We build power distribution units for vehicles and aircraft, and we need a small sealed DC contactor to switch three heavy circuits at once.
It bolts behind a chassis sheet, with its terminals reaching through an opening to the wiring side.

1. Switching: three separate circuits, open at rest, each 27 V DC and 40 A continuous. Also one signal circuit open at rest and one closed at rest, 2 A each.
2. Fault: closed power circuits must carry 400 A for 20 ms while our fuse clears.
3. Control: 24 V DC, at most 3 W with the coil at 20 °C. It must operate at 85% of 24 V with the coil at 100 °C, and return by itself when the supply is removed.
4. Mounting: M3 fixings on 54 x 17 mm in 2 mm sheet, with a central opening of 46 x 26 mm.
5. Wiring: hand-soldered, up to 10 mm² stranded for power and 0.5 mm² for signals.
6. Size: within 75 x 31 x 64 mm, including terminals and fixings.
7. Mass: at most 250 g.
8. Shock: 75 g in any direction must not change the state of any contact, energised or not.
9. Sealing: IP54, bare terminals excepted.
10. Insulation: 500 V test between circuits, and from each circuit to the chassis.
11. Service: replaced whole; no repair in the field.
12. Volume: 20,000 a year.

The maker should be an ordinary relay and switchgear firm, with machining, moulding, presswork, winding and assembly in house or nearby, and the usual outside suppliers for castings, springs, rubber, plating, heat treatment, sintered parts and standard hardware.

**Design reasoning**

**What the brief fixes**

Shock and coil power pull against each other. A strong return spring resists 75 g (736 m/s²), but the magnet must overcome it at its widest gap, on 3 W and with a hot coil. The moving parts therefore have to balance, so that the spring need not hold their weight.

For 40 A, I allow 0.07 N/A at each power contact, or 2.8 N, which the design gives at nominal sizes. Each 0.1 mm of compression lost to tolerance or wear takes 0.4 N, so the least force must still be worked out.

**Balance the drive, break each circuit twice**

| Choice | Taken | Alternative and why it loses |
|---|---|---|
| Drive | Armature rocking under the coil, contacts sliding above it | A straight plunger adds its mass to the slide: at half the core's length it weighs 11 g, and 11 g + 10.5 g at 736 m/s² is 16 N to hold, where the magnet starts with about 2 N |
| Power contacts | Bridge with two 1.5 mm gaps | One 3 mm gap with 0.5 mm overtravel needs a 3.5 mm stroke, not 2 mm, and a flexible lead |
| Coil | Lying along the body | Upright, its 39.7 mm plus the 25.6 mm from slide to stud tips makes 65.3 mm, over the 64 mm limit before adding poles or can |
| Frame | Brass | Steel would join both ends of the core and bypass the armature |

Each silver gap needs roughly 12 V to sustain an arc before its length adds more. Two in series should extinguish it at 27 V without a chute.

**Fitting the rocker round the coil**

The widths stack outwards from the coil:

- wrapped coil: 20.1 mm
- saddle: 21 mm inside, 22.5 mm outside
- frame ears: 25.3 mm outside
- pivot heads: 26.1 mm
- lined can: 26.6 mm inside, 28 mm outside

The pivot lies within the coil's height, so a through axle is impossible. Two stub pins carry the saddle instead.

The carrier and bridges weigh about 10.5 g and act 16.9 mm above the pivot: 177 g·mm. The armature and saddle, about 21 g at 8.5 mm below it, give 178 g·mm. At rest, a lengthwise shock nearly cancels.

**A magnet that pulls both ends of the armature**

One pole sits above the armature's left end and the other below its right end, so both turn it the same way through 6.8°. Each overlaps it by 7.25 x 20 mm. Brass pins stop it 0.06 mm short of the iron, so residual magnetism does not hold it.

The winding has 5,280 turns of 0.16 mm wire and 214 ohms. Power is 24²/214 = 2.7 W. At 100 °C and 20.4 V it gives 20.4/281 x 5,280 = 383 ampere-turns. Wire of 0.17 mm in the same room would take 2.7 x (0.17/0.16)⁴ = 3.4 W, over the limit.

**Sharing out 2 mm of stroke**

Power contacts touch after 1.5 mm. The last 0.5 mm lifts each bridge off its seat and brings its spring's compression to 0.75 mm: at 7.5 N/mm that is 5.6 N, or 2.8 N a contact.

Two signal bridges stand back to back on one spring. One leaves its contacts after 0.6 mm and the other closes after 1.4 mm. The spring is 2.6 mm long at both ends of the stroke, so either closed pair gets the same 0.8 N a contact.

The return spring gives 0.475 x 5.02 = 2.4 N at rest. The break contacts take 1.6 N, leaving 0.8 N to seat the armature on a bent tongue of the frame. Fully closed, the springs push back with about 22 N.

**Copper, terminals and the chassis**

Lugs and bridge waists both have 7.9 mm² of copper: 40/7.9 = 5.1 A/mm², away from the solder eye and barb notches. The eyes are 3.6 x 5 mm, to take the stranded wire pressed oval.

Four M3 studs are pressed into the frame. Their nuts clamp the base to it, and the outer nut faces seat on the chassis, 0.8 mm proud of the flange. Studs in the base alone would need a second fixing for the mechanism. The deck enters the opening by 1.2 mm, and its ribs lengthen the surface path between lugs.

**Pieces and processes at 20,000 a year**

| Pieces | Material | Process and what it asks |
|---|---|---|
| Can | Aluminium 3003-H14 | Staged drawing; rounded corners, holes pierced afterwards |
| Base | Bakelite | Compression moulding; terminal slots along the pull |
| Carrier, terminal cheek | PBT-GF30 V0 | Injection moulding; draft, windows along the pull |
| Main lugs, bridges | Copper ETP, silvered | Progressive die; flat strip |
| Coil lugs, tags, auxiliary bridges | Brass C260, silvered | Progressive die |
| Frame | Brass C260, nickelled | Progressive die; critical holes reamed in one jig |
| Poles, armature, saddle | Steel DC01, nickelled | Presswork; magnet pieces annealed |
| Core; studs | Steel C10C | Turning; cold heading |
| Nuts | Brass C360 | Turning, sawn slots |
| Contacts | Fine silver | Cold heading; modest heads |
| Pivot pins; coil pins | Phosphor bronze; brass C260 | Cold heading, knurling |
| Anti-stick pins | Brass C260 | Riveting, head coined to height |
| Springs | Stainless 304 | Coiling |
| Winding, sleeve, wrap | Enamelled copper, tape | Winding |
| Liner; plain cheek | Polyester film; aramid paper | Steel-rule die |
| Seals and locks | Epoxy, polyurethane | Pouring; open wells |

Bought parts are two 2 x 4 mm pole dowels, a 1.5 x 24 mm drive pin, two M3 x 8 core screws, two M2 x 4 can screws and PTFE lead wire. Silicone is kept out, since it fouls contacts.

**Assembly before the seal closes**

1. Rivet the contacts. Stake and epoxy the twelve terminals into the base on a gauge; fill the tag wells.
2. Press the studs into the frame and lay in the lower pole. Weld the armature to the saddle, rivet its stop pins, then hang it on the two pivot pins.
3. Set in the dowelled upper pole, then screw the finished coil between the poles.
4. Load bridges and springs into the carrier, drop it into the frame's slots and the forks, and fit the return spring.
5. Shim the armature half closed so all contacts are open. Fit the base, tighten the nuts and solder the coil leads.
6. Bend the tongue to set the gap, and test. Lay the sealant, fit the lined can and its screws, then lock the nuts.

**Verdict on each need**

| Need | Verdict |
|---|---|
| 1. Circuits | Arrangement met; temperature rise at 40 A and 2 A, and arc life, to be tested |
| 2. Fault | To be tested. At about 0.2 milliohm a contact, 400 A gives 0.08 V, close to the 0.09 V at which silver starts to soften; melting needs about 0.37 V |
| 3. Control | Power met, 2.7 W. Hot operation to be tested: at 1.75 mm of stroke the estimated pull is 17.5 N against 16.7 N needed, 1 N of it for friction. Return to be tested: the springs start it with 22 N, but their last 0.8 N is less than that friction, so it may stop 0.1 mm short, with the break contacts closed |
| 4. Mounting | Met: M3 on 54 x 17 mm, deck 45 x 25.4 mm |
| 5. Wiring | Eyes provided; solder fit to be tested |
| 6. Size | Met: 67 x 28 x 57.5 mm |
| 7. Mass | Met: 215 g |
| 8. Shock | To be tested. Upright, 21 x 8.5 x sin 6.8° = 21 g·mm puts 0.9 N on the carrier against 0.8 N spare; it should creep about 0.1 mm, within the break contacts' 0.6 mm follow. Energised, the power bridges rest on the lugs and no longer balance the armature: 5.6 g at 736 m/s² adds about 4 N to the springs' 22 N, so the closed pull must be worked out |
| 9. Sealing | To be tested; sealant is 0.59 mm thick at the sides and 1.89 mm at the ends, but thinner round the tips of the frame's tabs |
| 10. Insulation | To be tested |
| 11. Service | Met: opening the can breaks the seal, so the unit is replaced whole |
| 12. Volume | Processes suit 20,000 a year; cost not worked out |

The weakest point is the 5% pull margin, which comes from plain steel and a 2.7 W coil. It stays open: if the hot pull or the closed pull falls short, the magnet needs better iron or thicker sections. The signal tags are only 0.61 mm thick and yield at roughly 12 N sideways, so wires must be supported during soldering.

design.py (build123d, millimetres) builds the pieces and their assembly, and ends with product, the parts list, where each made piece names the folder of its shop programs. Its other words: bodies: what moves as one, the first standing still; joins: how the copies of a body hold; joints: a tree, each at 0 in the pose drawn; flexible: thin and springy; stops: copies that meet at the end of a range; loops: pins that close a linkage; followers: pushed along until they touch; springs: their two ends; order: each copy with the way it comes from, and how far; show: about six seconds of the product at work; set: formed after fitting; along: threaded on before the wire is fixed; in_place: wound, tied or threaded where it sits; yearly: how many are made in a year; spec: the ratings, loads, sizes and flows of such a product; tools: tool points with their payload; harnesses: wires and cables with their ends, holds and runs, cut to length. Part 1 of 2:

FILE: design.py
"""Sealed miniature DC contactor: three double-break poles, one make and one break auxiliary contact, 24 V coil."""

from math import asin, atan2, cos, degrees, hypot, radians, sin, tan

from build123d import *


# Can and liner
LENGTH, WIDTH, CAN_H, BOTTOM_R, CAN_SCREW_Z = 67, 28, 43.3, 2, 40
CORNER_R = 2.5  # four walls, for the draw
CAN_T, RIM_GAP, CAN_HOLE_D, CAN_SINK_D = 0.61, 0.2, 2.4, 4.4
DIMPLE_D, DIMPLE_H, DIMPLE_PLAY = 4.1, 0.4, 0.1  # the can meets the frame only at its two screws
LINER_T, LINER_L, LINER_H = 0.1, 62, 41.5
WALL_X, WALL_Y = LENGTH / 2 - CAN_T, WIDTH / 2 - CAN_T
LINER_R = BOTTOM_R - CAN_T - LINER_T

# Base; its heights and those of its lugs count from its inner face
SPIGOT_L, SPIGOT_W, SPIGOT_H, SPIGOT_R = 62, 25.6, 1.5, 1
FLANGE_H, DECK_L, DECK_W, DECK_H, DECK_R = 2, 45, 25.4, 2, 2.5
CELLS = [(-12.4, -2.3), (-1.1, 5), (6.2, 16.3), (17.5, 21.3)]  # left and right side of each
RIB_W, CELL_W, PLINTH_W, PLINTH_H = 1.4, 10.6, 0.6, 0.4
WELL_D, BASE_EDGE_R, CELL_R = 8.4, 0.3, 0.4
WELL_H, BOSS_D, BOSS_H, BOSS_BORE, BOSS_NOTCH = 1.4, 6.4, 6.4, 3.7, 2.6
GROOVE_L, GROOVE_W, GROOVE_H = 41, 4.4, 1.3
TAG_WELL = (3.8, 2, 0.5)  # length, width, corner radius
TAG_WELL_H, SLOT_PLAY = 1.8, 0.1
BASE_Z = CAN_H + RIM_GAP - SPIGOT_H
FACE_H = SPIGOT_H + FLANGE_H
TAG_WELL_Z = FACE_H + DECK_H - TAG_WELL_H

# Mounting studs, ISO metric M3 x 0.5, and their slotted nuts
STUD_X, STUD_Y, STUD_D, STUD_PITCH, STUD_TOP = 27, 8.5, 3, 0.5, 57.5
STUD_HEAD_D, STUD_HEAD_H, KNURL_D, STUD_SHANK_D, STUD_THREAD_L = 4.5, 1.2, 3.2, 2.7, 16
NUT_D, NUT_H, NUT_SLOT_W, NUT_SLOT_H, NUT_SINK_D, NUT_CHAMFER = 6.8, 2.2, 1, 0.6, 3.5, 0.2
SLEEVE_D, SLEEVE_H, SLEEVE_PLAY = 4.2, 1.2, 0.3  # under a nut, for a full length of thread
NUT_TURNS = [-20, -25, -70, -35]
STUDS = [(x, y) for x in (-STUD_X, STUD_X) for y in (-STUD_Y, STUD_Y)]

# Solder lugs
POLE_X, POLE_PITCH, ROW_Y = -9, 11.5, 7
MAIN_T, MAIN_W, MAIN_TOP = 1.21, 6.5, 12.8
COIL_LUG_X, COIL_LUG_T, COIL_LUG_W, COIL_LUG_TOP = 20.2, 0.76, 5, 11.5
MAIN_EYE, COIL_EYE = (3.6, 5), (2.2, 2.6)  # width and length, the first for 10 mm2 stranded wire
LEAD_EYE_D, LEAD_EYE_DROP, LUG_END = 1.2, 2, 2.4
KEY_OUT, KEY_H, KEY_R = 0.7, 1.3, 0.3  # ears that seat a lug on the base's inner face
BARB_OUT, BARB_H = 0.35, 0.7  # staked out of a lug's edges once it is home
AUX_X, AUX_PITCH, AUX_T, AUX_W, AUX_TOP, AUX_TOP_R = -17.5, 6.6, 0.61, 2.6, 12, 1.2
SMALL_EYE, LARGE_EYE = (1, 2.5, 9), (1.6, 3, 10)  # width, length, height
POLES = [POLE_X + i * POLE_PITCH for i in range(3)]
AUX_Y = [(i - 1.5) * AUX_PITCH for i in range(4)]

# Springs: wire, outside, active coils, free length, fitted length
CONTACT_SPRING = (0.5, 3.4, 3, 4.25, 4)  # 2.8 N on each closed contact
AUX_SPRING = (0.25, 2.1, 4, 3.8, 2.6)  # 0.8 N on each closed contact

# Main contacts
CONTACT_Z, GAP, STROKE = 38, 1.5, 2
TIP_D, TIP_H, TIP_SHANK_D, TIP_TAIL_D, TIP_TAIL_H = 4.5, 0.6, 2, 2.8, 0.4
DOME_H, RIVET_PLAY = 0.12, 0.1  # a shank fills its hole only once it is set
BRIDGE_T, WAIST_L, WAIST_H, WAIST_R, PEG_D, PEG_H = 1.52, 4.4, 5.2, 0.2, 2.2, 0.6
CONTACT_DROP = BASE_Z - CONTACT_Z
MAIN_TIP = (TIP_D, TIP_H, TIP_SHANK_D, TIP_TAIL_D, TIP_TAIL_H)
MAIN_LUG = (MAIN_T, MAIN_W, MAIN_TOP, MAIN_EYE, CONTACT_DROP, TIP_SHANK_D)
COIL_LUG = (COIL_LUG_T, COIL_LUG_W, COIL_LUG_TOP, COIL_EYE, LEAD_EYE_DROP, LEAD_EYE_D)
BRIDGE = (BRIDGE_T, MAIN_W, ROW_Y, WAIST_H, TIP_SHANK_D, PEG_D, PEG_H)
BRIDGE_BACK = MAIN_T / 2 + 2 * TIP_H + GAP + BRIDGE_T  # from a lug's middle to the back of its bridge
WINDOWS = [x - BRIDGE_BACK - CONTACT_SPRING[4] for x in POLES]  # the rear wall of each in the carrier

# Auxiliary contacts: two bridges back to back on one spring; the outer tags make, the inner ones break
AUX_GAP, AUX_ROW_Y, AUX_WALL = 1.4, 5.5, 1.1
AUX_TIP_D, AUX_TIP_H, AUX_SHANK_D, AUX_TAIL_D, AUX_TAIL_H = 2, 0.4, 1, 1.6, 0.3
AUX_BRIDGE_W, AUX_WAIST_H, AUX_PEG_D, AUX_PEG_H = 3.4, 2.4, 1.4, 0.35
FLAG_W, FLAG_R, AUX_BEND_R, NECK_W = 2.4, 0.5, 0.6, 1.8
AUX_FOLLOW = STROKE - AUX_GAP
AUX_TIP = (AUX_TIP_D, AUX_TIP_H, AUX_SHANK_D, AUX_TAIL_D, AUX_TAIL_H)
AUX_BRIDGE = (AUX_T, AUX_BRIDGE_W, AUX_ROW_Y, AUX_WAIST_H, AUX_SHANK_D, AUX_PEG_D, AUX_PEG_H)
MAKE_X = WINDOWS[0] - AUX_WALL  # the face of each bridge
BREAK_X = MAKE_X - 2 * AUX_T - AUX_SPRING[4]
# A tag's flag: its middle and its contact, from the stem, how far under the base its bend begins, and the bend's length
MAKE_FLAG = (MAKE_X + 2 * AUX_TIP_H + AUX_GAP + AUX_T / 2 - AUX_X, AUX_Y[3] - AUX_ROW_Y, CONTACT_DROP - FLAG_W / 2, FLAG_W)
BREAK_FLAG = (BREAK_X - 2 * AUX_TIP_H - AUX_T / 2 - AUX_X, AUX_ROW_Y - AUX_Y[2], 0, KEY_H)
TAGS = [(SMALL_EYE, 1, MAKE_FLAG), (LARGE_EYE, -1, BREAK_FLAG), (SMALL_EYE, 1, BREAK_FLAG), (LARGE_EYE, -1, MAKE_FLAG)]

# Frame
FRAME_T, FRAME_R, FRAME_W, FRAME_Z, LEG_X = 1.21, 1, 19, 2.2, 22.5
FOOT_W, SHOULDER_Z, GUIDE_END, STUD_HOLE_D, TAB_SINK_D = 23, 28, 27.5, 3.03, 2.3
EAR_Y, EAR_W, EAR_R, EAR_OVER, TAB_TOP, COLLAR_H, EDGE_R = 11.45, 12, 5, 4, 42.5, 0.9, 1
TONGUE_X, TONGUE_W, TONGUE_DEG, TONGUE_SLOT = -9, 6, 11, 1.3
TAB_X = WALL_X - DIMPLE_H - DIMPLE_PLAY
FOOT_Z = BASE_Z - BOSS_H
STUD_Z = FOOT_Z - FRAME_T
STUD_L = STUD_TOP - STUD_Z

# Magnet
IRON_T, IRON_W, IRON_R, RESIDUAL = 2.66, 24, 1.4, 0.06
POLE_TIP_X, POLE_TOP, POLE_CORNER_R, SCREW_HOLE_D = 9.5, 6.5, 6, 3.3
DOWEL_Y, DOWEL_D, DOWEL_L, DOWEL_SUNK, DOWEL_TIGHT, DOWEL_FREE = 6.5, 2, 4, 0.2, 1.98, 2.03
DOWEL_SLOT_L = 2.5  # the rear dowel's seat in the frame takes up the scatter of their distance
CORE_Z, CORE_D, CORE_CHAMFER, CORE_TAP_L, CORE_DRILL_L = 21.4, 9.5, 0.3, 6, 8
ARMATURE_L, ARMATURE_W, ARMATURE_T, STOP_X, STOP_D, STOP_HEAD_D = 33.5, 20, 3.04, 13.5, 2, 3
PIVOT_Z = 16.7  # the armature under the pivot balances the carrier and bridges over it
PIN_D, PIN_L, PIN_HEAD_D, PIN_HEAD_H = 2.43, 1.6, 4.2, 0.4
SADDLE_T, SADDLE_R, SADDLE_Y, SADDLE_L, SADDLE_BORE = 0.76, 0.4, 10.5, 12, 2.5
FORK_W, FORK_SLOT, FORK_OVER, FORK_UNDER, FORK_R = 5, 1.65, 1, 1.6, 0.4
CORE_L = 2 * (LEG_X - IRON_T)
ARMATURE_DROP = PIVOT_Z - (FRAME_Z + IRON_T + RESIDUAL)  # from the pivot to the armature's underside
LOWER_DROP = CORE_Z - FRAME_Z - IRON_T / 2  # from the core's axis to the middle of a pole's foot
UPPER_DROP = LOWER_DROP - IRON_T - ARMATURE_T - 2 * RESIDUAL

# Coil, wound on the sleeved core between two cheeks
COIL_TURNS, COIL_WIRE, COIL_AMPS = 5280, 0.16, 0.112  # at 24 V
TUBE_D, TUBE_L, COIL_D, COIL_L, WRAP_T = 9.8, 39.4, 19.9, 36.7, 0.1
CHEEK_D, CHEEK_BORE, CHEEK_T = 20.2, 9.9, 0.5
BOARD_T, BOARD_W, BOARD_R, LEDGE_W, LEDGE_T, LEDGE_PLAY = 1.8, 18, 1.5, 10, 1.2, 0.2  # the terminal cheek
LEAD_Y, LEAD_SLOT_W, LEAD_SLOT_H, SKEIN_D, SOLDER_GAP = 3.5, 1, 0.7, 0.35, 0.02
COIL_PIN_UP, COIL_PIN_D, COIL_PIN_L, COIL_PIN_HOLE, COIL_PIN_HEAD_D, COIL_PIN_HEAD_H = 8.5, 1.1, 3.4, 1.05, 1.7, 0.4
COIL_END = TUBE_L / 2 - BOARD_T
COIL_START = COIL_END - COIL_L

# Carrier; its heights count from the middle of its floor
CARRIER_Z, FLOOR_T, FLOOR_W, FIN_T, FIN_H, ROOT_R, DRAFT = 33.2, 1.2, 19, 1.1, 8.4, 0.4, 0.6
SPINE_W, SPINE_H, SHOE_L, SLIDE_PLAY, WAIST_PLAY = 4, 9.5, 3, 0.3, 0.2
RAIL_DROP, RAIL_H, RAIL_ENDS, ENTRY_L, AUX_ENTRY_L = 0.8, 3, (-26.5, 24), 3.1, 1.2
DRIVE_X, DRIVE_Z, DRIVE_D, DRIVE_L, DRIVE_BOSS_D = 1, 33.6, 1.5, 24, 3.4  # the steel pin that the forks push
POST_X, POST_T, RETURN_Z, RETURN_PEG_D = 22, 2, 39.7, 2.6
RETURN_SPRING = (0.4, 3.8, 12, 14.2, TAB_X - FRAME_T - POST_X)
CARRIER_END = WINDOWS[-1] + POLE_PITCH
GUIDE_W, GUIDE_Z = SPINE_W + SLIDE_PLAY, CARRIER_Z - RAIL_DROP - SLIDE_PLAY / 2

LEVER = DRIVE_Z - PIVOT_Z
TILT = asin((DRIVE_X + STROKE) / hypot(DRIVE_X, LEVER)) - atan2(DRIVE_X, LEVER)
SWING = degrees(TILT)
FORK_X = DRIVE_X + STROKE + (FORK_SLOT - DRIVE_D) / 2  # the pin lies on the driving flank
TONGUE_RISE = PIVOT_Z - FRAME_Z - ARMATURE_DROP / cos(TILT) + TONGUE_X * tan(TILT)  # room under the open armature at its root
TONGUE_L = TONGUE_RISE * cos(TILT) / sin(radians(TONGUE_DEG) + TILT)

# Middle lines of the bent pieces
FRAME_HALF = [(LEG_X + FRAME_T / 2, -FRAME_T / 2), (LEG_X + FRAME_T / 2, FOOT_Z - FRAME_Z - FRAME_T / 2),
              (TAB_X - FRAME_T / 2, FOOT_Z - FRAME_Z - FRAME_T / 2), (TAB_X - FRAME_T / 2, TAB_TOP - FRAME_Z)]


def u_line(inside, t, top):
    side = inside + t / 2
    return [(-side, top), (-side, -t / 2), (side, -t / 2), (side, top)]


def pole_line(drop):
    return [(-IRON_T / 2, POLE_TOP), (-IRON_T / 2, -drop), (POLE_TIP_X - LEG_X, -drop)]


def flag_line(x, reach, side):
    return [(-AUX_W / 2, 0), (x, 0), (x, side * reach)]


EAR_LINE = u_line(EAR_Y, FRAME_T, PIVOT_Z - FRAME_Z + EAR_OVER)
SADDLE_LINE = u_line(SADDLE_Y, SADDLE_T, ARMATURE_DROP + LEVER + FORK_OVER)
LINER_LINE = u_line(WALL_Y - LINER_T, LINER_T, LINER_H - CAN_T - LINER_T)
CAN_SCREWS = [Pos(s * LENGTH / 2, -s * STUD_Y, CAN_SCREW_Z) * Rot(Y=s * 90) for s in (-1, 1)]


def bent(line, t, r):
    """Section of sheet t thick along its middle line, with bends of inside radius r."""
    with BuildSketch() as section:
        with BuildLine():
            if len(line) > 2:
                FilletPolyline(*line, radius=r + t / 2)
            else:
                Line(*line)
        trace(line_width=t)
    return section.sketch


def can_form(inset, top=CAN_H):
    """The can's outside as a solid or, inset by its wall, its inside."""
    with BuildPart() as form:
        with BuildSketch(Plane.XY.offset(inset)):
            RectangleRounded(LENGTH - 2 * inset, WIDTH - 2 * inset, CORNER_R - inset)
        extrude(amount=top - inset)
        fillet(form.edges().group_by(Axis.Z)[0], BOTTOM_R - inset)
    return form.part


def make_can():
    with BuildPart() as can:
        add(can_form(0))
        add(can_form(CAN_T), mode=Mode.SUBTRACT)
        with Locations(*CAN_SCREWS):  # dimples take the ISO 2009 M2 heads flush
            with Locations((0, 0, -CAN_T - DIMPLE_H / 2)):
                Cone(DIMPLE_D / 2, DIMPLE_D / 2 + DIMPLE_H, DIMPLE_H)
            CounterSinkHole(CAN_HOLE_D / 2, CAN_SINK_D / 2, 2, 90)
    return can.part


def make_liner():
    with BuildPart() as liner:
        with BuildSketch(Plane.YZ):
            add(bent(LINER_LINE, LINER_T, LINER_R))
        extrude(amount=LINER_L / 2, both=True)
    return liner.part


def make_seal():
    """A bead of sealant that cures between the can's rim and the base's spigot, round the tips of the frame's tabs."""
    metal = [Pos(0, 0, FRAME_Z - BASE_Z) * make_frame(), Pos(0, 0, -BASE_Z) * make_can()]
    with BuildPart() as seal:
        with BuildSketch():
            RectangleRounded(2 * WALL_X, 2 * WALL_Y, CORNER_R - CAN_T)
            RectangleRounded(SPIGOT_L, SPIGOT_W, SPIGOT_R, mode=Mode.SUBTRACT)
        extrude(amount=SPIGOT_H)
        add(metal, mode=Mode.SUBTRACT)
    return seal.part


def flat_lug(t, w, top, eye, drop, hole_d):
    """A lug with a solder eye outside, and two ears and a hole at drop inside."""
    eye_w, eye_l = eye
    with BuildPart() as lug:
        with BuildSketch(Plane.YZ):
            with Locations((0, (top - w / 2) / 2)):
                SlotOverall(top + w / 2, w, rotation=90)
            RectangleRounded(w, 2 * (drop + LUG_END), LUG_END)
            with Locations((0, -KEY_H / 2)):
                RectangleRounded(w + 2 * KEY_OUT, KEY_H, KEY_R)
            with Locations((0, top - (w - eye_w + eye_l) / 2)):
                SlotOverall(eye_l, eye_w, rotation=90, mode=Mode.SUBTRACT)
            with Locations((0, -drop)):
                Circle(hole_d / 2, mode=Mode.SUBTRACT)
        extrude(amount=t / 2, both=True)
    return lug.part


def staked(blank, plane, t, w, z):
    """A barb is split from each edge of a terminal and laid on the base at height z."""
    with BuildPart() as terminal:
        add(blank)
        for out, foot, mode in ((BARB_OUT, z, Mode.ADD), (-BARB_OUT, z + BARB_H, Mode.SUBTRACT)):
            with BuildSketch(plane):
                Polygon((w / 2, foot), (w / 2 + out, foot), (w / 2, foot + BARB_H), align=None)
                mirror(about=Plane.YZ)
            extrude(amount=t / 2, both=True, mode=mode)
    return terminal.part


def make_main_lug():
    return staked(flat_lug(*MAIN_LUG), Plane.YZ, MAIN_T, MAIN_W, FACE_H + PLINTH_H)


def make_coil_lug():
    return staked(flat_lug(*COIL_LUG), Plane.YZ, COIL_LUG_T, COIL_LUG_W, FACE_H)


def tag_blank(eye, side, flag):
    """An auxiliary solder tag; inside, a flag is bent to one side and carries a fixed contact."""
    (eye_w, eye_l, eye_z), (x, reach, drop, bend_h) = eye, flag
    arm = bent(flag_line(x, reach, side), AUX_T, AUX_BEND_R)
    with BuildPart() as tag:
        with BuildSketch(Plane.XZ) as stem:
            Rectangle(AUX_W, AUX_TOP, align=(Align.CENTER, Align.MIN))
            fillet(stem.vertices().group_by(Axis.Y)[-1], AUX_TOP_R)
            with Locations((-AUX_W / 2 - KEY_OUT, 0)):
                Rectangle(AUX_W + 2 * KEY_OUT, KEY_H, align=(Align.MIN, Align.MAX))
                Rectangle(NECK_W, drop + bend_h, align=(Align.MIN, Align.MAX))
            with Locations((0, eye_z)):
                SlotOverall(eye_l, eye_w, rotation=90, mode=Mode.SUBTRACT)
        extrude(amount=AUX_T / 2, both=True)
        with BuildSketch(Plane.XY.offset(-drop - bend_h / 2)):
            add(arm)
        extrude(amount=bend_h / 2, both=True)
        with BuildSketch(Plane.YZ.offset(x)):
            with Locations((side * reach, -drop)):
                RectangleRounded(FLAG_W, CONTACT_DROP + FLAG_W / 2 - drop, FLAG_R, align=(Align.CENTER, Align.MAX))
        extrude(amount=AUX_T / 2, both=True)
        with Locations(Pos(x, side * reach, -CONTACT_DROP) * Rot(Y=90)):
            Hole(AUX_SHANK_D / 2)
    return tag.part


def aux_tag(number):
    return staked(tag_blank(*TAGS[number]), Plane.XZ, AUX_T, AUX_W, TAG_WELL_Z)


def make_front_make_tag():
    return aux_tag(0)


def make_front_break_tag():
    return aux_tag(1)


def make_rear_break_tag():
    return aux_tag(2)


def make_rear_make_tag():
    return aux_tag(3)


def make_tag_seal():
    """Compound that seals an auxiliary tag in its well."""
    tag = aux_tag(0)
    with BuildPart() as seal:
        with BuildSketch(Plane.XY.offset(TAG_WELL_Z)):
            RectangleRounded(*TAG_WELL)
        extrude(amount=TAG_WELL_H)
        add(tag, mode=Mode.SUBTRACT)
    return seal.part


MAIN_PLACES = [Pos(x, y) for x in POLES for y in (-ROW_Y, ROW_Y)]
COIL_PLACES = [Pos(COIL_LUG_X, y) for y in (-ROW_Y, ROW_Y)]
AUX_PLACES = [Pos(AUX_X, y) for y in AUX_Y]


def make_base():
    with BuildPart() as base:
        with BuildSketch():
            RectangleRounded(SPIGOT_L, SPIGOT_W, SPIGOT_R)
        extrude(amount=SPIGOT_H)
        with BuildSketch(Plane.XY.offset(SPIGOT_H)):
            RectangleRounded(LENGTH, WIDTH, CORNER_R)
        extrude(amount=FLANGE_H)
        fillet(base.edges().group_by(Axis.Z)[-1], BASE_EDGE_R)
        with BuildSketch(Plane.XY.offset(FACE_H)):
            RectangleRounded(DECK_L, DECK_W, DECK_R)
        extrude(amount=DECK_H, taper=1)
        fillet(base.edges().group_by(Axis.Z)[-1], BASE_EDGE_R)
        # A cell for each main and coil lug; the ribs between them lengthen the creepage
        with BuildSketch(Plane.XY.offset(FACE_H + DECK_H)):
            for left, right in CELLS:
                with Locations(((left + right) / 2, 0)), GridLocations(0, CELL_W + RIB_W, 1, 2):
                    RectangleRounded(right - left, CELL_W, CELL_R)
        extrude(amount=-DECK_H, taper=1, mode=Mode.SUBTRACT)
        with BuildSketch(Plane.XY.offset(FACE_H)):
            with Locations(*[(x, 0) for x in POLES]), GridLocations(0, 2 * (ROW_Y + PLINTH_W / 2), 1, 2):
                RectangleRounded(MAIN_T + 2 * PLINTH_W, MAIN_W + 3 * PLINTH_W, 0.1)
        extrude(amount=PLINTH_H)
        # Stud bosses, notched for the can screws' tips; nut wells; the carrier's groove
        with BuildSketch():
            with Locations(*STUDS):
                Circle(BOSS_D / 2)
        extrude(amount=-BOSS_H, taper=1)
        with BuildSketch(Plane.XY.offset(-BOSS_H)):
            with GridLocations(2 * STUD_X + BOSS_D, 2 * STUD_Y, 2, 2):
                Rectangle(BOSS_D, BOSS_NOTCH)
        extrude(amount=BOSS_H, taper=1, mode=Mode.SUBTRACT)
        with BuildSketch(Plane.XY.offset(-BOSS_H)):
            with Locations(*STUDS):
                Circle(BOSS_BORE / 2)
        extrude(amount=BOSS_H + FACE_H, taper=1, mode=Mode.SUBTRACT)
        with Locations(*[(x, y, FACE_H) for x, y in STUDS]):
            CounterBoreHole((SLEEVE_D + SLEEVE_PLAY) / 2, WELL_D / 2, WELL_H, WELL_H + SLEEVE_H + SLEEVE_PLAY)
        with BuildSketch():
            RectangleRounded(GROOVE_L, GROOVE_W, 0.5)
        extrude(amount=GROOVE_H, mode=Mode.SUBTRACT)
        # A slot for each terminal, and wells for the auxiliary tags' compound
        with BuildSketch():
            for places, across, along in ((MAIN_PLACES, MAIN_T, MAIN_W), (COIL_PLACES, COIL_LUG_T, COIL_LUG_W), (AUX_PLACES, AUX_W, AUX_T)):
                with Locations(*places):
                    Rectangle(across + SLOT_PLAY, along + SLOT_PLAY)
        extrude(amount=FACE_H + DECK_H, mode=Mode.SUBTRACT)
        with BuildSketch(Plane.XY.offset(TAG_WELL_Z)):
            with Locations(*AUX_PLACES):
                RectangleRounded(*TAG_WELL)
        extrude(amount=TAG_WELL_H, mode=Mode.SUBTRACT)
    return base.part


def make_stud():
    with BuildPart() as stud:
        with BuildSketch(Plane.XZ):
            thread_z = STUD_L - STUD_THREAD_L
            Polygon((0, -STUD_HEAD_H), (STUD_HEAD_D / 2, -STUD_HEAD_H), (STUD_HEAD_D / 2, 0), (KNURL_D / 2, 0),
                    (KNURL_D / 2, FRAME_T), (STUD_SHANK_D / 2, FRAME_T + 0.5), (STUD_SHANK_D / 2, thread_z),
                    (STUD_D / 2, thread_z), (STUD_D / 2, STUD_L), (0, STUD_L), align=None)
        revolve(axis=Axis.Z)
        chamfer(stud.edges().sort_by(Axis.Z)[-1], 0.35)
    return stud.part


def make_nut():
    with BuildPart() as nut:
        with BuildSketch():
            Circle(NUT_D / 2)
        extrude(amount=NUT_H)
        chamfer(nut.edges().sort_by(Axis.Z)[-1], NUT_CHAMFER)
        with BuildSketch():
            Circle(SLEEVE_D / 2)
        extrude(amount=-SLEEVE_H)
        with Locations((0, 0, NUT_H)):
            CounterSinkHole(STUD_D / 2, NUT_SINK_D / 2, counter_sink_angle=90)
            Box(NUT_D + 1, NUT_SLOT_W, 2 * NUT_SLOT_H, mode=Mode.SUBTRACT)
    return nut.part


def ring(outside, inside, length):
    with BuildPart() as tube:
        with BuildSketch():
            Circle(outside / 2)
            Circle(inside / 2, mode=Mode.SUBTRACT)
        extrude(amount=length)
    return tube.part


def make_nut_lock():
    """Compound that locks a nut and seals its stud hole."""
    return ring(WELL_D, NUT_D, WELL_H)


def make_frame():
    """A hat of non-magnetic sheet; its origin lies on its floor, under the pivot."""
    foot, slope = FOOT_Z - FRAME_Z, radians(TONGUE_DEG)
    with BuildPart() as frame:
        with BuildSketch(Plane.XZ):
            add(bent([(-x, z) for x, z in FRAME_HALF[::-1]] + FRAME_HALF, FRAME_T, FRAME_R))
        extrude(amount=FOOT_W / 2, both=True)
        # Narrow legs, and the slots that guide the carrier's rail
        with BuildSketch(Plane.YZ):
            step = (FOOT_W - FRAME_W) / 2
            Polygon((FRAME_W / 2, -FRAME_T), (FOOT_W / 2, -FRAME_T), (FOOT_W / 2, SHOULDER_Z - FRAME_Z + step),
                    (FRAME_W / 2, SHOULDER_Z - FRAME_Z), align=None)
            mirror(about=Plane.YZ)
        extrude(amount=WALL_X, both=True, mode=Mode.SUBTRACT)
        with BuildSketch(Plane.XY.offset(GUIDE_Z - FRAME_Z)):
            Rectangle(2 * GUIDE_END, GUIDE_W)
        extrude(amount=BASE_Z - GUIDE_Z, mode=Mode.SUBTRACT)
        fillet(frame.edges().filter_by(Axis.X).group_by(Axis.Z)[-1], EDGE_R)
        # Pivot ears
        with BuildSketch(Plane.YZ):
            add(bent(EAR_LINE, FRAME_T, FRAME_R))
        extrude(amount=EAR_W / 2, both=True)
        fillet(frame.edges(Select.LAST).filter_by(Axis.Y).group_by(Axis.Z)[-1], EAR_R)
        with Locations(Pos(0, 0, PIVOT_Z - FRAME_Z) * Rot(X=90)):
            Hole(STUD_HOLE_D / 2)
        # The tongue is the armature's back stop
        with Locations((TONGUE_X - TONGUE_L / 2, 0, 0)):
            Box(TONGUE_L + 2 * TONGUE_SLOT, TONGUE_W + 2 * TONGUE_SLOT, 2 * FRAME_T, mode=Mode.SUBTRACT)
        with BuildSketch(Plane.XZ):
            with Locations((TONGUE_X, -FRAME_T / 2)):
                add(bent([(TONGUE_SLOT, 0), (0, 0), (-TONGUE_L * cos(slope), TONGUE_L * sin(slope))], FRAME_T, FRAME_R))
        extrude(amount=TONGUE_W / 2, both=True)
        with Locations(Pos(0, 0, CORE_Z - FRAME_Z) * Rot(Y=90)):
            Hole(SCREW_HOLE_D / 2)
        # A hole and a level slot take the upper pole's dowels
        with BuildSketch(Plane.YZ.offset(-LEG_X)):
            with Locations((-DOWEL_Y, CORE_Z - FRAME_Z)):
                Circle(DOWEL_FREE / 2)
            with Locations((DOWEL_Y, CORE_Z - FRAME_Z)):
                SlotOverall(DOWEL_SLOT_L, DOWEL_FREE)
        extrude(amount=-FRAME_T, mode=Mode.SUBTRACT)
        with Locations(*[(x, y, foot) for x, y in STUDS]):
            Hole(STUD_HOLE_D / 2)
        for side in (-1, 1):  # collars, tapped M2 for the can screws
            with Locations(Pos(side * TAB_X, -side * STUD_Y, CAN_SCREW_Z - FRAME_Z) * Rot(Y=side * 90)):
                Cylinder(1 + FRAME_T / 2, FRAME_T + COLLAR_H, align=(Align.CENTER, Align.CENTER, Align.MAX))
                CounterSinkHole(1, TAB_SINK_D / 2, FRAME_T + COLLAR_H, 90)
        # A half-sheared peg seats the return spring
        for face, mode in ((TAB_X - FRAME_T, Mode.ADD), (TAB_X, Mode.SUBTRACT)):
            with Locations((face - PEG_H / 2, 0, RETURN_Z - FRAME_Z)):
                Cylinder(RETURN_PEG_D / 2, PEG_H, rotation=(0, 90, 0), mode=mode)
    return frame.part


def pole(drop, dowelled=False):
    """An iron angle that leads the flux from the core's end to the armature."""
    with BuildPart() as angle:
        with BuildSketch(Plane.XZ):
            add(bent(pole_line(drop), IRON_T, IRON_R))
        extrude(amount=IRON_W / 2, both=True)
        fillet(angle.edges().filter_by(Axis.X).group_by(Axis.Z)[-1], POLE_CORNER_R)
        fillet(angle.edges().filter_by(Axis.Z).group_by(Axis.X)[0], EDGE_R)
        with Locations(Rot(Y=90)):
            Hole(SCREW_HOLE_D / 2)
            if dowelled:
                with GridLocations(0, 2 * DOWEL_Y, 1, 2):
                    Hole(DOWEL_TIGHT / 2)
    return angle.part


def make_upper_pole():
    """Two dowels fix the height of its face and keep it level."""
    return pole(UPPER_DROP, dowelled=True)


def make_lower_pole():
    """Its foot lies on the frame's floor."""
    return pole(LOWER_DROP)


def make_core():
    with BuildPart() as core:
        Cylinder(CORE_D / 2, CORE_L)
        chamfer(core.edges().filter_by(GeomType.CIRCLE), CORE_CHAMFER)
        with Locations(Pos(0, 0, CORE_L / 2), Rot(X=180) * Pos(0, 0, CORE_L / 2)):  # M3 in each end
            Hole(2.5 / 2, CORE_DRILL_L)
            Hole(3 / 2, CORE_TAP_L)
    return core.part


def make_core_sleeve():
    return ring(TUBE_D, CORE_D, TUBE_L)


def make_plain_cheek():
    return ring(CHEEK_D, CHEEK_BORE, CHEEK_T)


def make_terminal_cheek():
    """The winding lies against z = 0, and the pins stand toward -x."""
    with BuildPart() as cheek:
        with BuildSketch():
            Circle(CHEEK_D / 2)
            RectangleRounded(CHEEK_D / 2, BOARD_W, BOARD_R, align=(Align.MAX, Align.CENTER))
            Circle(CHEEK_BORE / 2, mode=Mode.SUBTRACT)
            with Locations((-COIL_PIN_UP, 0)), GridLocations(0, 2 * ROW_Y, 1, 2):
                Circle(COIL_PIN_HOLE / 2, mode=Mode.SUBTRACT)
        extrude(amount=BOARD_T)
        # Grooves lead the wire's ends up past the layers, and notches out to the pins
        for foot, depth in ((0, LEAD_SLOT_H), (SKEIN_D - COIL_PIN_UP, BOARD_T)):
            with BuildSketch():
                with Locations((foot, 0)), GridLocations(0, 2 * LEAD_Y, 1, 2):
                    Rectangle(CHEEK_D, LEAD_SLOT_W, align=(Align.MAX, Align.CENTER))
            extrude(amount=depth, mode=Mode.SUBTRACT)
        # A ledge over the lower pole's top edge keeps the coil from turning
        with BuildSketch(Plane.XY.offset(BOARD_T)):
            with Locations((-POLE_TOP - LEDGE_PLAY - LEDGE_T / 2, 0)):
                Rectangle(LEDGE_T, LEDGE_W)
        extrude(amount=LEDGE_T)
    return cheek.part


def make_winding():
    """The room that the turns fill, and the wire's two ends, skeined threefold, on their way to the pins."""
    groove, outside = COIL_END + LEAD_SLOT_H - SKEIN_D, TUBE_L / 2 + SKEIN_D
    with BuildPart() as winding:
        with BuildSketch(Plane.XY.offset(COIL_START)):
            Circle(COIL_D / 2)
            Circle(TUBE_D / 2, mode=Mode.SUBTRACT)
        extrude(amount=COIL_L)
        for side, up in ((-1, 3.9), (1, 7.8)):
            y = side * LEAD_Y
            with BuildLine() as way:
                FilletPolyline((-up, y, COIL_END - 1), (-up, y, groove), (-COIL_PIN_UP, y, groove), (-COIL_PIN_UP, y, outside),
                               (-COIL_PIN_UP, side * (ROW_Y - COIL_PIN_D / 2 - SKEIN_D / 2), outside), radius=0.25)
            with BuildSketch(Plane.XY.offset(COIL_END - 1)):
                with Locations((-up, y)):
                    Circle(SKEIN_D / 2)
            sweep(path=way.wire())
        with BuildSketch(Plane.XY.offset(outside - SKEIN_D + WRAP_T)):  # two turns round each pin
            with Locations((-COIL_PIN_UP, 0)), GridLocations(0, 2 * ROW_Y, 1, 2):
                Circle(COIL_PIN_D / 2 + SKEIN_D)
                Circle(COIL_PIN_D / 2 + SOLDER_GAP, mode=Mode.SUBTRACT)
        extrude(amount=2 * SKEIN_D)
    return winding.part


def make_coil_wrap():
    return ring(COIL_D + 2 * WRAP_T, COIL_D, COIL_L)


def turned(profile):
    with BuildPart() as piece:
        with BuildSketch(Plane.XZ):
            Polygon(*profile, align=None)
        revolve(axis=Axis.Z)
    return piece.part


def coil_pin_profile():
    shank, head, top = COIL_PIN_D / 2, COIL_PIN_HEAD_D / 2, COIL_PIN_L + COIL_PIN_HEAD_H
    return [(0, 0), (shank - 0.15, 0), (shank, 0.3), (shank, COIL_PIN_L), (head, COIL_PIN_L), (head, top), (0, top)]


def make_coil_pin():
    """Only the crests of its knurl bite into the terminal cheek; its head keeps the wrapped wires on."""
    return turned(coil_pin_profile())


def pivot_pin_profile():
    head, seat, journal, tip = PIN_HEAD_D / 2, KNURL_D / 2, PIN_D / 2, FRAME_T + PIN_L
    return [(0, -PIN_HEAD_H), (head - 0.25, -PIN_HEAD_H), (head, -0.15), (head, 0), (seat, 0), (seat, FRAME_T - 0.2),
            (seat - 0.15, FRAME_T), (journal, FRAME_T), (journal, tip - 0.2), (journal - 0.2, tip), (0, tip)]


def make_pivot_pin():
    """A stub axle, knurled into an ear of the frame up to its head."""
    return turned(pivot_pin_profile())


STOP_PLACES = [Pos(-STOP_X, 0, ARMATURE_T), Pos(STOP_X, 0, 0) * Rot(X=180)]  # on the armature's two pole faces


def make_armature():
    with BuildPart() as armature:
        with BuildSketch():
            RectangleRounded(ARMATURE_L, ARMATURE_W, EDGE_R)
        extrude(amount=ARMATURE_T)
        with Locations(*STOP_PLACES), Locations(Pos(), Pos(0, 0, -ARMATURE_T) * Rot(X=180)):
            CounterSinkHole(STOP_D / 2, STOP_HEAD_D / 2, counter_sink_angle=90)
    return armature.part


def make_anti_stick_pin():
    """A countersunk rivet as set: flush behind, and proud of the pole face by the residual gap."""
    head, shank = STOP_HEAD_D / 2, STOP_D / 2
    return turned([(0, -ARMATURE_T), (head, -ARMATURE_T), (shank, head - shank - ARMATURE_T), (shank, shank - head), (head, 0),
                   (head, RESIDUAL), (0, RESIDUAL)])


def make_saddle():
    """A U that cradles the armature, straddles the coil and ends in two forks."""
    top, half = SADDLE_LINE[0][1], SADDLE_L / 2
    with BuildPart() as saddle:
        with BuildSketch(Plane.YZ):
            add(bent(SADDLE_LINE, SADDLE_T, SADDLE_R))
        extrude(amount=half, both=True)
        with BuildSketch(Plane.XZ) as arm:
            Polygon((-half, -SADDLE_T), (half, -SADDLE_T), (half, ARMATURE_DROP), (FORK_X + FORK_W / 2, top),
                    (FORK_X - FORK_W / 2, top), (-half, ARMATURE_DROP), align=None)
            with Locations((FORK_X, top)):
                SlotOverall(2 * (FORK_OVER + FORK_UNDER), FORK_SLOT, rotation=90, mode=Mode.SUBTRACT)
            fillet(arm.vertices().group_by(Axis.Y)[-1], FORK_R)
            with Locations((0, ARMATURE_DROP)):
                Circle(SADDLE_BORE / 2, mode=Mode.SUBTRACT)
        extrude(amount=WALL_Y, both=True, mode=Mode.INTERSECT)
    return saddle.part


DRIVE_PLACE = Pos(DRIVE_X, DRIVE_L / 2, DRIVE_Z - CARRIER_Z) * Rot(X=90)  # in the carrier


def make_carrier():
    """The insulating slide that holds the five bridges."""
    contact, shoe_top = CONTACT_Z - CARRIER_Z, BASE_Z + GROOVE_H - SLIDE_PLAY / 2 - CARRIER_Z
    break_seat = BREAK_X - AUX_FOLLOW
    with BuildPart() as carrier:
        # Floor, fins between the poles, and the sheath of the drive pin
        with BuildSketch(Plane.XZ) as comb:
            with Locations((WINDOWS[0], 0)):
                Rectangle(CARRIER_END - WINDOWS[0], FLOOR_T, align=(Align.MIN, Align.CENTER))
            with Locations(*[(x + POLE_PITCH, 0) for x in WINDOWS]):
                Rectangle(FIN_T, FIN_H, align=(Align.MAX, Align.MIN))
            fillet(comb.vertices().group_by(Axis.Y)[1].sort_by(Axis.X)[1:], ROOT_R)
        extrude(amount=FLOOR_W / 2)
        draft(carrier.faces().filter_by(Axis.Y, reverse=True), Plane.XZ, DRAFT)
        with BuildSketch(Plane.XZ):
            with Locations((DRIVE_X, DRIVE_Z - CARRIER_Z)):
                Circle(DRIVE_BOSS_D / 2)
        extrude(amount=FLOOR_W / 2, taper=DRAFT)
        mirror(about=Plane.XZ)
        # The rail carries the auxiliary head, the spine with its two shoes, and the return spring's post
        with BuildSketch(Plane.XZ) as spine:
            with Locations((RAIL_ENDS[0], -RAIL_DROP)):
                Rectangle(RAIL_ENDS[1] - RAIL_ENDS[0], RAIL_H, align=Align.MIN)
            for left, right, top in ((break_seat - AUX_WALL, MAKE_X, FIN_H), (MAKE_X, CARRIER_END, SPINE_H), (POST_X - POST_T, POST_X, FIN_H),
                                     (MAKE_X, MAKE_X + SHOE_L, shoe_top), (CARRIER_END - SHOE_L, CARRIER_END, shoe_top)):
                with Locations((left, 0)):
                    Rectangle(right - left, top, align=Align.MIN)
            fillet(spine.vertices().group_by(Axis.Y)[1], ROOT_R)
            # A bridge enters where its window is tall, and slides on to its seat
            with Locations(*[(x, contact) for x in WINDOWS]):
                Rectangle(CONTACT_SPRING[4] + BRIDGE_T, WAIST_H + WAIST_PLAY, align=(Align.MIN, Align.CENTER), mode=Mode.SUBTRACT)
                RectangleRounded(ENTRY_L, MAIN_W + SLIDE_PLAY, ROOT_R, align=(Align.MIN, Align.CENTER), mode=Mode.SUBTRACT)
            with Locations(((break_seat + MAKE_X) / 2, contact)):
                Rectangle(MAKE_X - break_seat, AUX_WAIST_H + WAIST_PLAY, mode=Mode.SUBTRACT)
                RectangleRounded(AUX_ENTRY_L, AUX_BRIDGE_W + SLIDE_PLAY, ROOT_R, mode=Mode.SUBTRACT)
        extrude(amount=SPINE_W / 2, both=True)
        for x, z, d in [*[(x, CONTACT_Z, PEG_D) for x in WINDOWS], (POST_X, RETURN_Z, RETURN_PEG_D)]:
            with Locations((x + PEG_H / 2, 0, z - CARRIER_Z)):
                Cylinder(d / 2, PEG_H, rotation=(0, 90, 0))
        with Locations(DRIVE_PLACE):
            Hole(DRIVE_D / 2)
    return carrier.part


def contact_bridge(t, w, row_y, waist_h, hole_d, peg_d, peg_h):
    """Its back lies on z = t, where a half-sheared peg seats the spring."""
    with BuildPart() as bridge:
        with BuildSketch():
            SlotCenterToCenter(2 * row_y, w, rotation=90)
            with GridLocations(waist_h + w, 0, 2, 1):
                RectangleRounded(w, WAIST_L, WAIST_R, mode=Mode.SUBTRACT)
            with GridLocations(0, 2 * row_y, 1, 2):
                Circle(hole_d / 2, mode=Mode.SUBTRACT)
        extrude(amount=t)
        for face, mode in ((t, Mode.ADD), (0, Mode.SUBTRACT)):
            with Locations((0, 0, face + peg_h / 2)):
                Cylinder(peg_d / 2, peg_h, mode=mode)
    return bridge.part


def make_bridge():
    return contact_bridge(*BRIDGE)


def make_auxiliary_bridge():
    return contact_bridge(*AUX_BRIDGE)


def contact_rivet(head_d, head_h, shank_d, tail_d, tail_h, grip):
    """A domed silver rivet as set; its head stands on z = 0."""
    with BuildPart() as rivet:
        with BuildSketch(Plane.XZ):
            with BuildLine():
                rim = (head_d / 2, head_h - DOME_H)
                Polyline((0, head_h), (0, -grip - tail_h), (tail_d / 2, -grip - tail_h), (tail_d / 2, -grip),
                         (shank_d / 2, -grip), (shank_d / 2, 0), (head_d / 2, 0), rim)
                TangentArc((0, head_h), rim, tangent=(1, 0))
            make_face()
        revolve(axis=Axis.Z)
    return rivet.part


def make_main_contact():
    return contact_rivet(*MAIN_TIP, MAIN_T)


def make_bridge_contact():
    return contact_rivet(*MAIN_TIP, BRIDGE_T)


def make_auxiliary_contact():
    return contact_rivet(*AUX_TIP, AUX_T)


def spring(wire, outside, coils, free, fitted):
    return ring(outside, outside - 2 * wire, fitted)


def make_contact_spring():
    return spring(*CONTACT_SPRING)


def make_auxiliary_spring():
    return spring(*AUX_SPRING)


def make_return_spring():
    return spring(*RETURN_SPRING)


def dowel_pin(d, length):  # ISO 2338
    with BuildPart() as pin:
        with BuildSketch():
            Circle(d / 2)
        extrude(amount=length)
        chamfer(pin.edges().filter_by(GeomType.CIRCLE), d / 10)
    return pin.part


def make_pole_dowel():
    return dowel_pin(DOWEL_D, DOWEL_L)


def make_drive_pin():
    return dowel_pin(DRIVE_D, DRIVE_L)


def make_core_screw():  # ISO 7045 M3 x 8
    with BuildPart() as screw:
        with BuildSketch():
            Circle(5.6 / 2)
        extrude(amount=2.4)
        fillet(screw.edges().sort_by(Axis.Z)[-1], 1.4)
        with BuildSketch():
            Circle(3 / 2)
        extrude(amount=-8)
    return screw.part


def make_can_screw():  # ISO 2009 M2 x 4
    with BuildPart() as screw:
        with BuildSketch(Plane.XZ):
            Polygon((0, -4), (1, -4), (1, -1.2), (1.9, -0.3), (1.9, 0), (0, 0), align=None)
        revolve(axis=Axis.Z)
        Box(0.55, 4, 1, mode=Mode.SUBTRACT)
    return screw.part

if __name__ == "__main__":
    stud, nut, nut_lock, main_lug, coil_lug = make_stud(), make_nut(), make_nut_lock(), make_main_lug(), make_coil_lug()
    main_contact, bridge_contact, aux_contact = make_main_contact(), make_bridge_contact(), make_auxiliary_contact()
    bridge, aux_bridge, contact_spring, tag_seal = make_bridge(), make_auxiliary_bridge(), make_contact_spring(), make_tag_seal()
    pivot_pin, coil_pin, dowel, stop = make_pivot_pin(), make_coil_pin(), make_pole_dowel(), make_anti_stick_pin()
    core_screw, can_screw = make_core_screw(), make_can_screw()
    on_base, to_right, to_left = Pos(0, 0, BASE_Z), Rot(Y=90), Rot(Y=-90)
    coil = Pos(0, 0, CORE_Z) * to_right
    rocker = Pos(0, 0, PIVOT_Z) * Rot(Y=-SWING) * Pos(0, 0, -ARMATURE_DROP)
    wells = [on_base * Pos(x, y, FACE_H - WELL_H) for x, y in STUDS]
    aux_bridges = [Pos(MAKE_X, 0, CONTACT_Z) * to_left, Pos(BREAK_X, 0, CONTACT_Z) * to_right]
    aux_faces = [(AUX_X + MAKE_FLAG[0] - AUX_T / 2, to_left), (AUX_X + BREAK_FLAG[0] + AUX_T / 2, to_right), (MAKE_X, to_right), (BREAK_X, to_left)]
    assembly = Compound(children=[
        Location() * make_can(),  # Can-1
        Pos(0, 0, CAN_T + LINER_T) * make_liner(),  # Liner-1
        on_base * make_seal(),  # Seal-1
        *[place * Rot(Z=25) * can_screw for place in CAN_SCREWS],  # Can screw
        on_base * make_base(),  # Base-1
        *[on_base * place * main_lug for place in MAIN_PLACES],  # Main lug
        *[on_base * place * coil_lug for place in COIL_PLACES],  # Coil lug
        on_base * AUX_PLACES[0] * make_front_make_tag(),  # Front make tag-1
        on_base * AUX_PLACES[1] * make_front_break_tag(),  # Front break tag-1
        on_base * AUX_PLACES[2] * make_rear_break_tag(),  # Rear break tag-1
        on_base * AUX_PLACES[3] * make_rear_make_tag(),  # Rear make tag-1
        *[on_base * place * tag_seal for place in AUX_PLACES],  # Tag seal
        *[place * Pos(-MAIN_T / 2, 0, CONTACT_Z) * to_left * main_contact for place in MAIN_PLACES],  # Main contact
        *[place * Pos(BRIDGE_T - BRIDGE_BACK, 0, CONTACT_Z) * to_right * bridge_contact for place in MAIN_PLACES],  # Bridge contact
        *[Pos(x + BRIDGE_T - BRIDGE_BACK, 0, CONTACT_Z) * to_left * bridge for x in POLES],  # Bridge
        *[Pos(x, 0, CONTACT_Z) * to_right * contact_spring for x in WINDOWS],  # Contact spring
        *[Pos(x, y, CONTACT_Z) * way * aux_contact for x, way in aux_faces for y in (-AUX_ROW_Y, AUX_ROW_Y)],  # Auxiliary contact
        *[place * aux_bridge for place in aux_bridges],  # Auxiliary bridge
        Pos(BREAK_X + AUX_T, 0, CONTACT_Z) * to_right * make_auxiliary_spring(),  # Auxiliary spring-1
        Pos(0, 0, CARRIER_Z) * make_carrier(),  # Carrier-1
        Pos(0, 0, CARRIER_Z) * DRIVE_PLACE * make_drive_pin(),  # Drive pin-1
        Pos(POST_X, 0, RETURN_Z) * to_right * make_return_spring(),  # Return spring-1
        Pos(0, 0, FRAME_Z) * make_frame(),  # Frame-1
        *[Pos(x, y, STUD_Z) * stud for x, y in STUDS],  # Stud
        *[well * Rot(Z=turn) * nut for well, turn in zip(wells, NUT_TURNS)],  # Nut
        *[well * nut_lock for well in wells],  # Nut lock
        Pos(-LEG_X, 0, CORE_Z) * Rot(Z=180) * make_upper_pole(),  # Upper pole-1
        *[Pos(IRON_T - LEG_X - DOWEL_SUNK, y, CORE_Z) * to_left * dowel for y in (-DOWEL_Y, DOWEL_Y)],  # Pole dowel
        Pos(LEG_X, 0, CORE_Z) * make_lower_pole(),  # Lower pole-1
        coil * make_core(),  # Core-1
        coil * Pos(0, 0, -TUBE_L / 2) * make_core_sleeve(),  # Core sleeve-1
        coil * Pos(0, 0, COIL_START - CHEEK_T) * make_plain_cheek(),  # Plain cheek-1
        coil * Pos(0, 0, COIL_END) * make_terminal_cheek(),  # Terminal cheek-1
        coil * make_winding(),  # Winding-1
        coil * Pos(0, 0, COIL_START) * make_coil_wrap(),  # Coil wrap-1
        *[coil * Pos(-COIL_PIN_UP, y, COIL_END) * coil_pin for y in (-ROW_Y, ROW_Y)],  # Coil pin
        *[Pos(s * (LEG_X + FRAME_T), 0, CORE_Z) * Rot(Y=s * 90) * core_screw for s in (-1, 1)],  # Core screw
        rocker * make_armature(),  # Armature-1
        rocker * make_saddle(),  # Saddle-1
        *[rocker * place * stop for place in STOP_PLACES],  # Anti-stick pin
        *[Pos(0, s * (EAR_Y + FRAME_T), PIVOT_Z) * Rot(X=s * 90) * pivot_pin for s in (-1, 1)],  # Pivot pin
    ])

UP, DOWN, LEFT, RIGHT, FRONT, BACK = [0, 0, 1], [0, 0, -1], [-1, 0, 0], [1, 0, 0], [0, -1, 0], [0, 1, 0]
ARM_UP, ARM_DOWN = [-sin(TILT), 0, cos(TILT)], [sin(TILT), 0, -cos(TILT)]


def copies(name, last, first=1):
    return [f"{name}-{i}" for i in range(first, last + 1)]


def put(names, way, travel):
    return {"put": [names] if isinstance(names, str) else names, "from": way, "travel": travel}


def fitted(group, first, others, way):
    return {"group": group, "steps": [{"put": [first]}, put(others, way, 5)]}


def into_window(body, bridge, tips, face, to_entry):
    return [fitted(body, bridge, tips, face), {"put": [f"@{body}"], "path": [[to_entry, 0, 0], [0, -25, 0]]}]


def until_solid(wire, outside, coils, free, length):
    return length - wire * (coils + 3)


def coil_lead(number, side, colour):
    y = side * ROW_Y
    return {"name": f"Coil lead {number}", "after": "Nut-1",
            "ends": {"coil": {"on": f"Coil pin-{number}", "by": "solder", "at": [COIL_END + COIL_PIN_L - 0.6, y, CORE_Z + COIL_PIN_UP + COIL_PIN_D / 2], "out": [0, side, 1]},
                     "lug": {"on": f"Coil lug-{number}", "by": "solder", "at": [COIL_LUG_X, y, BASE_Z - LEAD_EYE_DROP - LUG_END], "out": [0, side, -1]}},
            "runs": [["coil", 6.5, "lug"]], "wires": [[f"A{number}", "coil.1", "lug.1", f"AWG26 PTFE {colour}", COIL_AMPS]]}


TAG_SETS = [("Front make tag-1", 1, LEFT), ("Front break tag-1", 3, RIGHT), ("Rear break tag-1", 4, RIGHT), ("Rear make tag-1", 2, LEFT)]
FIXED_SETS = [*[(f"Main lug-{i}", f"Main contact-{i}", LEFT) for i in range(1, 7)],
              *[(tag, f"Auxiliary contact-{i}", face) for tag, i, face in TAG_SETS]]
TERMINALS = [terminal for terminal, _, _ in FIXED_SETS] + copies("Coil lug", 2)
# Body, bridge, its contacts, the way they face, and how far it lies from the entry of its window
BRIDGE_SETS = [*[(f"bridge {i}", f"Bridge-{i}", copies("Bridge contact", 2 * i, 2 * i - 1), RIGHT, -2.65) for i in (1, 2, 3)],
               ("make bridge", "Auxiliary bridge-1", copies("Auxiliary contact", 6, 5), RIGHT, -1.9),
               ("break bridge", "Auxiliary bridge-2", copies("Auxiliary contact", 8, 7), LEFT, 1.3)]

product = {
    "name": "Sealed miniature DC contactor",
    "yearly": 20000,
    "pieces": {
        "Can": {"folder": "can", "material": "aluminium 3003-H14", "finish": "#bfc2b2 paint", "inside": "aluminium"},
        "Liner": {"folder": "liner", "material": "polyester film", "finish": "#e8e2cc plastic", "flexible": True},
        "Seal": {"folder": "seal", "material": "cast polyurethane", "finish": "#4a2a20 plastic"},
        "Base": {"folder": "base", "material": "bakelite", "finish": "#8e3f2c plastic"},
        "Main lug": {"folder": "main_lug", "material": "copper ETP", "finish": "silver", "set": True},
        "Coil lug": {"folder": "coil_lug", "material": "brass C260", "finish": "silver", "set": True},
        "Front make tag": {"folder": "front_make_tag", "material": "brass C260", "finish": "silver", "set": True},
        "Front break tag": {"folder": "front_break_tag", "material": "brass C260", "finish": "silver", "set": True},
        "Rear break tag": {"folder": "rear_break_tag", "material": "brass C260", "finish": "silver", "set": True},
        "Rear make tag": {"folder": "rear_make_tag", "material": "brass C260", "finish": "silver", "set": True},
        "Tag seal": {"folder": "tag_seal", "material": "cast epoxy", "finish": "#47773f plastic"},
        "Main contact": {"folder": "main_contact", "material": "fine silver", "finish": "silver", "set": True},
        "Bridge contact": {"folder": "bridge_contact", "material": "fine silver", "finish": "silver", "set": True},
        "Auxiliary contact": {"folder": "auxiliary_contact", "material": "fine silver", "finish": "silver", "set": True},
        "Bridge": {"folder": "bridge", "material": "copper ETP", "finish": "silver"},
        "Auxiliary bridge": {"folder": "auxiliary_bridge", "material": "brass C260", "finish": "silver"},
        "Contact spring": {"folder": "contact_spring", "material": "stainless steel 304", "finish": "stainless steel"},
        "Auxiliary spring": {"folder": "auxiliary_spring", "material": "stainless steel 304", "finish": "stainless steel"},
        "Return spring": {"folder": "return_spring", "material": "stainless steel 304", "finish": "stainless steel"},
        "Carrier": {"folder": "carrier", "material": "PBT-GF30 V0", "finish": "#d9cfb4 plastic"},
        "Frame": {"folder": "frame", "material": "brass C260", "finish": "nickel"},
        "Stud": {"folder": "stud", "material": "cold-heading steel C10C", "finish": "nickel",
                 "threads": [{"male": True, "d": STUD_D, "pitch": STUD_PITCH, "from": [0, 0, STUD_L - STUD_THREAD_L], "to": [0, 0, STUD_L]}]},
        "Nut": {"folder": "nut", "material": "brass C360", "finish": "nickel",
                "threads": [{"male": False, "d": STUD_D, "pitch": STUD_PITCH, "from": [0, 0, -SLEEVE_H], "to": [0, 0, NUT_H]}]},
        "Nut lock": {"folder": "nut_lock", "material": "cast epoxy", "finish": "#47773f plastic"},
        "Upper pole": {"folder": "upper_pole", "material": "steel DC01", "finish": "nickel"},
        "Lower pole": {"folder": "lower_pole", "material": "steel DC01", "finish": "nickel"},
        "Core": {"folder": "core", "material": "cold-heading steel C10C", "finish": "nickel"},
        "Core sleeve": {"folder": "core_sleeve", "material": "insulation winding", "finish": "#b8742a plastic"},
        "Plain cheek": {"folder": "plain_cheek", "material": "aramid paper", "finish": "#e8e2cc plastic"},
        "Terminal cheek": {"folder": "terminal_cheek", "material": "PBT-GF30 V0", "finish": "black plastic"},
        "Winding": {"folder": "winding", "material": "copper winding", "finish": "copper"},
        "Coil wrap": {"folder": "coil_wrap", "material": "insulation winding", "finish": "#d8b24a plastic"},
        "Coil pin": {"folder": "coil_pin", "material": "brass C260", "finish": "silver"},
        "Armature": {"folder": "armature", "material": "steel DC01", "finish": "nickel"},
        "Saddle": {"folder": "saddle", "material": "steel DC01", "finish": "nickel"},
        "Anti-stick pin": {"folder": "anti_stick_pin", "material": "brass C260", "finish": "brass", "set": True},
        "Pivot pin": {"folder": "pivot_pin", "material": "phosphor bronze", "finish": "bronze"},
        "Pole dowel": {"bought": "ISO2338 2x4", "finish": "stainless steel"},
        "Drive pin": {"bought": "ISO2338 1.5x24", "finish": "stainless steel"},
        "Core screw": {"bought": "ISO7045 M3x8"},
        "Can screw": {"bought": "slotted countersunk screw ISO 2009 M2x4", "material": "steel", "finish": "brass", "grams": 0.1,
                      "threads": [{"male": True, "d": 2, "pitch": 0.4, "from": [0, 0, -1.2], "to": [0, 0, -4]}]},
    },
    "bodies": {
        "frame": ["Frame-1"],
        "armature": ["Armature-1", "Saddle-1", *copies("Anti-stick pin", 2)],
        "carrier": ["Carrier-1", "Drive pin-1", *copies("Contact spring", 3), "Auxiliary spring-1"],
        **{body: [bridge, *tips] for body, bridge, tips, _, _ in BRIDGE_SETS},
    },
